**Background**

We build air showers, the booths in which people are blown free of dust before they enter a cleanroom. A blower fills the plenum behind each wall panel with filtered air, and nozzles in the panel turn it into jets. We need an aimable ball nozzle: a fitter points each jet when the booth is commissioned, and it then stays put until the next filter test.

**Goals**

- Jet speed of at least 35 m/s at the outlet with 1.0 kPa in the plenum.
- Flow of 100 to 150 m³/h per nozzle over 1.0 to 1.2 kPa, to suit our blowers.
- Aim adjustable by at least 15° in every direction, from the cabin, by one finger and without tools, with 20 N at most.
- Aim holds for a year of 30-second blows. No air bypasses the jet at any aim.
- A 50 N push or pull by a finger on the outlet must not free the ball or the nozzle.

**Constraints**

- Volume: 4,000 a year.
- Panel: 1.2 mm sheet with plain 44 mm holes and no others. A flat land 62 mm across surrounds each hole on the plenum side. Nozzles are fitted from that side, with the plenum open.
- Room: plenum 80 mm deep; a 90 mm circle per nozzle at any aim. At most 5 mm may stand into the cabin.
- Mass: 25 g at most, so that knocks on the panel do not shift the aim.
- Environment: 15 to 35 °C, filtered air, wiping with 70% isopropanol. Nothing that sheds particles; no silicone or grease.
- A damaged nozzle may be replaced whole.
- Works cost: 15 euros, with tooling written off over the first year.
- Our shop cuts, punches, bends, welds, turns, mills, spins and presses metal. Trade suppliers provide mouldings, castings, fasteners, seals, tapes, adhesives and surface finishes.

**Design reasoning**

**How wide a jet, and what feeds it**

I start with the air. With an entry loss coefficient of 0.05, 1.0 kPa gives sqrt(2 × 1000 / (1.2 × 1.05)) = 39.8 m/s. A plain sharp-edged inlet has a coefficient of about 0.5 and gives 33 m/s, which misses the 35 m/s target. So the nozzle needs a rounded bell at its inlet, in the plenum.

At these speeds, 100 m³/h at 1.0 kPa needs a bore of about 30 mm, and 150 m³/h at 1.2 kPa allows about 35 mm. I take 33 mm. The bell has a 15 mm radius, then a straight throat closes at 6° to the bore. The outlet is also 33 mm, so the jet crosses the hollow ball and leaves without a second throttling.

**A ball that carries its own bell**

The bell could be fixed to the panel with a short ball ahead of it, but then the air would turn inside the ball whenever it is tilted. I make bell, throat and ball one shell, so the whole passage tilts and stays straight. The price is room: at 19° of tilt the bell sweeps a circle of 79 mm and reaches 59 mm behind the panel. Both fit.

The ball is 40.4 mm across, wide enough to pass the bore and leave a spherical band above and below the equator. Its centre sits 11.5 mm behind the panel. If it lay in the panel's plane, the outlet would stand almost 10 mm into the cabin even when straight. As placed, the outlet is behind the panel when straight and 3.1 mm into the cabin at full tilt.

The socket is a cup on a flange. The panel has no screw holes, and a nut through the 44 mm hole would add a piece and a dirt trap in the cabin. I bond the flange from the plenum side with a 0.5 mm bed of polyurethane adhesive sealant, 46 to 54 mm across, which is also the gasket. A 50 N push on one side of the outlet loads it with 50/628 + 50 × 16.5/7320 = 0.19 MPa, against a strength of 3 MPa. The 55 mm flange fits the land.

**Keeping the ball in and the aim still**

Toward the cabin, the cup narrows to a 38.5 mm waist, smaller than the ball. Toward the plenum something must close over the ball after it is in. A screwed ring needs a thread or screws in a thin wall, and both shed. Since a damaged nozzle may be replaced whole, I roll the cup's rim in past the equator, to a mouth of 39.9 mm.

Aluminium rubbing on aluminium galls and sheds, so the cup is lined with PTFE tape, 12 × 0.25 mm, with an etched, adhesive back. Tape alone can't hold the aim: the rolled rim springs back by about 0.05 mm and leaves the ball loose. A spring must take up that play. I put a strip of microcellular urethane foam, 3 × 0.7 mm, in a groove behind the tape, where nothing rubs it. The groove is 0.4 mm deep. That leaves the foam 0.45 mm, a squeeze of 36%.

At about 150 kPa the foam presses with roughly 56 N. With a friction coefficient of 0.1, the holding moment is 56 × 0.1 × 20.2 × 2/π = 72 N mm. The body weighs 11 g and its centre of mass is 17 mm from the ball's centre, so on a wall it pulls with 1.8 N mm. The brake has ample margin, even with half the friction.

To aim, the fitter presses on the outlet's edge, 16.5 mm from the axis: 72/16.5 = 4.4 N, plus the friction that the push itself adds at the seat. I estimate 7.5 N in all, or 9 N pushing sideways.

The throat meets the cup's rim at 19°, and that is the stop. Bare aluminium would shed there too, so a turn of polyurethane protective tape, 3 × 0.15 mm, covers the throat where they meet. PTFE bonds poorly, and here no ball presses it on as it does the liner. Tape as thick as the liner would cost almost another degree. At full tilt the ball still reaches 11.9° below the equator on its short side. The foam ends at 7.3°, so the seal stays covered.

For a 50 N push toward the plenum, the ball wedges against the lined rim about 11° above the equator. The hoop tension is 50/(0.19 × 2π) = 42 N. If only the top 2 mm of the 0.8 mm wall carries it, that is 26 MPa, against a yield strength of about 160 MPa. The wedge's tangent of 0.19 is above PTFE's friction, so the ball doesn't jam.

**Two shells at 4,000 a year**

Turning the body from bar would take about 350 g of aluminium for an 11 g shell. Moulding it needs a core that collapses inside the ball; drawing and bulging need a set of dies. If either costs 30,000 euros, it adds 7.50 euros to each nozzle in the first year, half the cost target. Spinning needs only mandrels, and our shop spins.

I choose aluminium 5052, spun from soft discs; the last stage hardens it to about H32. Stainless shells of the same walls would bring the nozzle to about 50 g, twice the limit. Bare aluminium stands isopropanol and needs no coating that could flake.

Spinning asks for one wall thickness, rounded bends and a thicker disc. The body goes from 0.8 to 0.6 mm and is annealed between stages. Its ball is wider than its throat, so the last mandrel must come apart. The outlet is opened on the lathe. The socket goes from 1.0 to 0.8 mm, with its mouth left straight; it is then opened and grooved on the lathe. Behind the groove 0.4 mm of wall remains. Both shells are tumbled to take off their edges.

The fit is closer than spinning usually gives: the ball is 40.3 to 40.4 mm and the seat 41.0 to 41.1 mm. Every shell is gauged. Rolling the rim down on its own ball lets the mouth follow that ball's size. The groove doesn't follow: at the loosest fit the foam has 0.55 mm, a squeeze of 21%, and presses with only about 34 N.

**Putting it together**

The socket stands on its flange. The foam goes into the groove, then the tape over it, with their joints on opposite sides. The ball is pushed in, bell up. An expanding plug supports it from inside while the rim is rolled hard down on the tape. The plug then keeps the body straight while the throat gets its own turn of tape from the side, clear of the rolling. That tape is laid against a guide, because at full tilt its lower edge comes within 0.3 mm of the liner. The adhesive is laid on site, when the nozzle is fitted to its panel.

**Check against the brief**

- Jet speed: met by calculation, 39.8 m/s at 1.0 kPa. The loss across the hollow ball is to be measured; a total coefficient of 0.36 would still pass.
- Flow: met by calculation, 123 to 134 m³/h.
- Aim: met, 19° in every direction against the 15° asked. Beyond about 15° one edge of the jet brushes the lined waist, by about 1 mm at 19°, so speed must also be measured at full tilt.
- Aiming force: to be tested. Friction coefficients of 0.05 to 0.15 spread my estimate over 3 to 18 N. The foam strip is 3 mm wide for this reason: at 4 mm the top would be 18 × 4/3 = 24 N, which misses 20 N. At the lowest friction and the loosest fit the brake still holds 72 × 0.5 × 34/56 = 22 N mm, against the body's 1.8 N mm.
- Aim held for a year: to be tested; it rests on how the foam ages.
- No bypass: the tape and gasket close both gaps at every aim; a leak test must confirm it.
- 50 N on the outlet: the bond, and retention under a central push, hold by calculation; pull-out is to be tested straight and at full tilt. Pushed on one side against the stop, 50 N may mark the rim and the tape on the throat; how far it pries the rim open must be worked out before release.
- Panel and room: met. The flange is 55 mm on the 62 mm land, the sweep 79 mm in 90, the depth 59 mm in 80, and the outlet stands 3.1 mm into the cabin, where 5 mm is allowed.
- Mass: met, 18 g of at most 25 g.
- Environment: no silicone, grease or coating, and both shells expand alike. PTFE keeps aluminium off aluminium in the cup and, for about 1° of tilt, polyurethane tape does so at the stop. Shedding from both tapes is to be tested, and so is what isopropanol does to their adhesive and to the sealant.
- Cost: not costed. Spinning, stock tape and foam, and a joint without fasteners serve it, but shop time, tooling and scrap have yet to be priced against the 15 euros before release.

I accept three more weak spots. The bell is a long lever: I estimate that about 25 N on it, against the stop, dents the rim, so it must not be used as a handle during fitting. The rolled joint can't be opened for repair. And the tight bands on ball and seat may cost some scrap until the first batches show the yield.

design.py (build123d, millimetres) builds the pieces and their assembly, and ends with product, the parts list, where each made piece names the folder of its shop programs. Its other words: bodies: what moves as one, the first standing still; joins: how the copies of a body hold; joints: a tree, each at 0 in the pose drawn; holds_by: the pair that keeps a setting, or hand, or load; flexible: thin and springy; stops: copies that meet at the end of a range; order: each copy with the way it comes from, and how far; show: about six seconds of the product at work; stands: false if it is held, hung or bolted down; mounted: what a wall, door or bench holds; set: formed after fitting; part_of: the larger machine; in_place: wound, tied or threaded where it sits; yearly: how many are made in a year; spec: the ratings, loads, sizes and flows of such a product.

FILE: design.py
"""Air shower ball nozzle: a spun bell and ball that swivels in a lined, flanged socket."""
from math import acos, cos, degrees, radians, sin

from build123d import *


ALLOY = "aluminium 5052-H32"  # 5052-O discs, which the last stage of spinning hardens to about this temper

# Nozzle body; radii are those of the air side, angles count from the axis
BODY_T = 0.6
BODY_DISC_T = 0.8  # spinning thins it to the wall
BORE = 33
BALL_D = 40.4
BALL_LIMITS = [-0.1, 0]  # on the diameter
OUTLET_D = 33
LIP_R = 1.5  # the outlet's edge turns in just enough to stay off the liner
LIP_ANGLE = 50
NECK_R = 3
THROAT_LENGTH = 16.2
THROAT_TAPER = 6
BELL_R = 15
BELL_ANGLE = 70
TILT = 19  # each way, until the tape on the throat meets the cup's rim

# Stop tape: polyurethane round the throat, which keeps its aluminium off the rim's
STOP_T = 0.15
STOP_WIDTH = 3
STOP_DIP = 20  # its lower edge, down the neck's curve from the narrowest place: past the rim's touch, short of the liner

# Liner: PTFE tape from the rim to round the waist; above and below the cushion it lies on solid metal and seats the ball
LINER_T = 0.25
LINER_WIDTH = 12
LINER_SETBACK = 0.7  # from the rim, clear of the stop tape at full tilt
PLAY = 0.05  # the rim's springback, once rolled hard down on liner and ball with an expanding plug inside

# Cushion: the spring of brake and seal. Shut in a groove behind the liner, it presses that on the ball with 56 N, for 0.07 N m
CUSHION_T = 0.7
CUSHION_WIDTH = 3  # sets the aiming force; the ball covers all of it at full tilt
CUSHION_ANGLE = 3  # its middle, below the equator: clear of the rolling, and it urges the ball toward the rim's seat
GROOVE_DEPTH = 0.4  # sets the squeeze, 36%
GROOVE_WIDTH = 3.4

# Socket; the seat counts from the ball's equator, the other angles from the axis
SOCKET_T = 0.8
SOCKET_DISC_T = 1  # spinning thins it to the wall
FLANGE_D = 55
SEAT_LIMITS = [0, 0.1]  # on the diameter
SEAT_ANGLE = 19
WAIST_R = 2
LEDGE_ANGLE = 62
SHOULDER_R = 1.6
STEP_ANGLE = 25
FOOT_R = 2

# Gasket: formed in place when the nozzle is fitted, a bed of adhesive that bonds and seals the undrilled flange round a 44 mm panel hole
GASKET_D = 54
GASKET_BORE = 46
GASKET_T = 0.5

PLENUM_BAR = 0.012
RETENTION_N = 50

HOLLOW_R = BALL_D / 2 - BODY_T
SEAT_R = BALL_D / 2 + PLAY + LINER_T
BALL_BELOW = degrees(acos((OUTLET_D / 2 - LIP_R * cos(radians(LIP_ANGLE))) / (HOLLOW_R - LIP_R)))
BALL_ABOVE = degrees(acos((BORE / 2 + NECK_R) / (HOLLOW_R + NECK_R)))
NECK_OFFSET = HOLLOW_R + NECK_R  # from the ball's centre to that of the neck's curve
STOP_ANGLE = BALL_ABOVE + degrees(acos(
    (SEAT_R**2 + NECK_OFFSET**2 - (NECK_R - BODY_T - STOP_T)**2) / (2 * SEAT_R * NECK_OFFSET)
))  # on the body, where the rim's edge meets the stop tape
RIM_ANGLE = STOP_ANGLE - TILT
MOUTH_D = 2 * SEAT_R * cos(radians(RIM_ANGLE))  # 0.5 under the ball, 0.7 with the liner; gauged after rolling
FLANGE_DROP = (
    (SEAT_R + WAIST_R) * sin(radians(SEAT_ANGLE))
    + (WAIST_R + SHOULDER_R) * sin(radians(LEDGE_ANGLE))
    - (SHOULDER_R + FOOT_R) * sin(radians(STEP_ANGLE))
    + FOOT_R
)
CENTRE = (0, 0, GASKET_T + FLANGE_DROP)  # of the ball: the origin of body, socket, liner and cushion


def body_contour():
    """The air side of the body, from the outlet to the bell's edge."""
    with BuildLine() as contour:
        lip_centre = Vector(HOLLOW_R - LIP_R, 0).rotate(Axis.Z, -BALL_BELOW)
        CenterArc(lip_centre, LIP_R, -LIP_ANGLE, LIP_ANGLE - BALL_BELOW)
        ball = CenterArc((0, 0), HOLLOW_R, -BALL_BELOW, BALL_BELOW + BALL_ABOVE)
        neck = JernArc(ball @ 1, ball % 1, NECK_R, -BALL_ABOVE - THROAT_TAPER)
        throat = PolarLine(neck @ 1, THROAT_LENGTH, 90 - THROAT_TAPER)
        JernArc(throat @ 1, throat % 1, BELL_R, THROAT_TAPER - BELL_ANGLE)
    return contour.wire()


def socket_contour(rolled=True):
    """The inside of the socket, from the rim to the flange's edge. Until it is rolled, it is straight above the equator."""
    with BuildLine() as contour:
        if rolled:
            cup = CenterArc((0, 0), SEAT_R, RIM_ANGLE, -RIM_ANGLE - SEAT_ANGLE)
        else:
            Line((SEAT_R, SEAT_R * radians(RIM_ANGLE)), (SEAT_R, 0))
            cup = CenterArc((0, 0), SEAT_R, 0, -SEAT_ANGLE)
        waist = JernArc(cup @ 1, cup % 1, WAIST_R, SEAT_ANGLE + LEDGE_ANGLE)
        shoulder = JernArc(waist @ 1, waist % 1, SHOULDER_R, STEP_ANGLE - LEDGE_ANGLE)
        foot = JernArc(shoulder @ 1, shoulder % 1, FOOT_R, 90 - STEP_ANGLE)
        Line(foot @ 1, (FLANGE_D / 2, -FLANGE_DROP))
    return contour.wire()


def round_shell(contour, thickness, side):
    """A wall on that side of a contour, revolved."""
    with BuildPart() as shell:
        with BuildSketch(Plane.XZ):
            with BuildLine():
                add(contour)
                offset(amount=thickness, side=side)
            make_face()
        revolve(axis=Axis.Z)
    return shell.part


def band(radius, width, thickness):
    """A strip round the ball at the cushion's place, from that radius outward."""
    span = degrees(width / radius)
    with BuildLine() as face:
        CenterArc((0, 0), radius, -CUSHION_ANGLE - span / 2, span)
    return round_shell(face.wire(), thickness, Side.RIGHT)


def groove():
    return band(SEAT_R - PLAY, GROOVE_WIDTH, PLAY + GROOVE_DEPTH)


def make_nozzle_body():
    return round_shell(body_contour(), BODY_T, Side.RIGHT)


def make_socket(rolled=True):
    with BuildPart() as socket:
        add(round_shell(socket_contour(rolled), SOCKET_T, Side.LEFT))
        add(groove(), mode=Mode.SUBTRACT)
    return socket.part


def make_liner():
    """One turn of tape: its edges lie on the cup, its middle on the ball, and its lower end turns away round the waist."""
    top = RIM_ANGLE - degrees(LINER_SETBACK / SEAT_R)
    stations = (SEAT_R, top), (SEAT_R - PLAY, -CUSHION_ANGLE), (SEAT_R, -SEAT_ANGLE)
    with BuildLine() as back:
        seat = ThreePointArc(*(Vector(radius, 0).rotate(Axis.Z, angle) for radius, angle in stations))
        JernArc(seat @ 1, seat % 1, WAIST_R, degrees((LINER_WIDTH - seat.length) / WAIST_R))
    return round_shell(back.wire(), LINER_T, Side.RIGHT)  # a closed ring for a strip whose slanted ends butt


def make_cushion():
    """One turn of foam strip on the groove's floor, drawn at its free thickness into the liner that it presses."""
    return band(SEAT_R + GROOVE_DEPTH - CUSHION_T, CUSHION_WIDTH, CUSHION_T)


def make_stop_tape():
    """One turn of tape on the outside of the neck and the throat's foot, where the rim meets them at full tilt."""
    with BuildLine() as back:
        neck_centre = Vector(NECK_OFFSET, 0).rotate(Axis.Z, BALL_ABOVE)
        neck = CenterArc(neck_centre, NECK_R - BODY_T, 180 + STOP_DIP, -STOP_DIP - THROAT_TAPER)
        PolarLine(neck @ 1, STOP_WIDTH - neck.length, 90 - THROAT_TAPER)
    return round_shell(back.wire(), STOP_T, Side.RIGHT)


def make_gasket():
    with BuildPart() as gasket:
        with BuildSketch():
            Circle(GASKET_D / 2)
            Circle(GASKET_BORE / 2, mode=Mode.SUBTRACT)
        extrude(amount=GASKET_T)
    return gasket.part


if __name__ == "__main__":
    assembly = Compound(children=[
        Location(CENTRE) * make_socket(),  # Socket-1
        Location(CENTRE) * make_cushion(),  # Cushion-1
        Location(CENTRE) * make_liner(),  # Liner-1
        Location(CENTRE) * make_nozzle_body(),  # Nozzle body-1
        Location(CENTRE) * make_stop_tape(),  # Stop tape-1
        Location((0, 0, 0)) * make_gasket(),  # Gasket-1
    ])

product = {
    "name": "Air shower ball nozzle",
    "yearly": 4000,
    "pieces": {
        "Socket": {"folder": "socket", "material": ALLOY, "finish": "aluminium", "set": True},
        "Nozzle body": {"folder": "nozzle_body", "material": ALLOY, "finish": "aluminium"},
        "Liner": {"bought": f"PTFE tape {LINER_WIDTH} x {LINER_T}, etched back with acrylic adhesive",
                  "material": "PTFE", "finish": "dark grey plastic", "flexible": True, "grams": 0.6},
        "Cushion": {"bought": f"self-adhesive microcellular urethane foam strip {CUSHION_WIDTH} x {CUSHION_T}, 110 kPa at 25%, set under 5%",
                    "material": "foam", "finish": "black foam", "grams": 0.1},
        "Stop tape": {"bought": f"polyurethane protective tape {STOP_WIDTH} x {STOP_T}, with acrylic adhesive",
                      "material": "rubber PU", "finish": "grey rubber", "flexible": True, "grams": 0.1},
        "Gasket": {"bought": "low-outgassing polyurethane adhesive sealant, 3 MPa",
                   "material": "rubber PU", "finish": "grey rubber", "grams": 0.4},
    },
    "bodies": {"socket": ["Socket-1", "Cushion-1", "Liner-1", "Gasket-1"], "nozzle": ["Nozzle body-1", "Stop tape-1"]},
    "joins": [["Cushion-1", "Socket-1", "glue"], ["Liner-1", "Socket-1", "glue"], ["Gasket-1", "Socket-1", "glue"],
              ["Stop tape-1", "Nozzle body-1", "glue"]],
    "joints": [{"name": "aim", "type": "ball", "on": "socket", "moves": "nozzle", "at": CENTRE, "axis": [0, 0, 1],
                "range": [-TILT, TILT], "holds_by": ["Liner-1", "Nozzle body-1"]}],  # tilt and lean share one cone of TILT
    "stops": [{"joint": joint, "at": end, "between": ["Stop tape-1", "Socket-1"]}
              for joint in ("aim.tilt", "aim.lean") for end in (-TILT, TILT)],
    "order": [
        {"put": ["Socket-1"]},
        {"put": ["Cushion-1"], "from": [0, 0, 1], "travel": 15},  # laid round the groove from the roll
        {"put": ["Liner-1"], "from": [0, 0, 1], "travel": 15},  # likewise, its joint opposite the cushion's
        {"put": ["Nozzle body-1"], "from": [0, 0, 1], "travel": 25},  # then the rim is rolled in
        {"put": ["Stop tape-1"], "from": [1, 0, 0], "travel": 40},  # wound round the throat from the roll
        {"put": ["Gasket-1"], "in_place": "poured"},
    ],
    "show": [{"move": {"aim.tilt": tilt * TILT, "aim.lean": lean * TILT}, "seconds": 1}
             for tilt, lean in ((1, 0), (0, 1), (-1, 0), (0, -1), (1, 0), (0, 0))],
    "stands": False,
    "mounted": ["Gasket-1"],
    "part_of": "air shower",
    "spec": {
        "size": [56.5, 56.5, 52], "grams": 18, "bar": PLENUM_BAR, "range_c": [15, 35],
        "mates": [["Gasket-1", "panel flange", [0, 0, 0], [0, 0, -1]]],
        "flows": [{"of": "air", "bar": PLENUM_BAR, "in": [0, 0, 50], "out": [0, 0, GASKET_T], "bore": BORE}],
        "loads": [{"on": "Nozzle body-1", "newtons": RETENTION_N, "way": [0, 0, way]} for way in (1, -1)],
    },
}
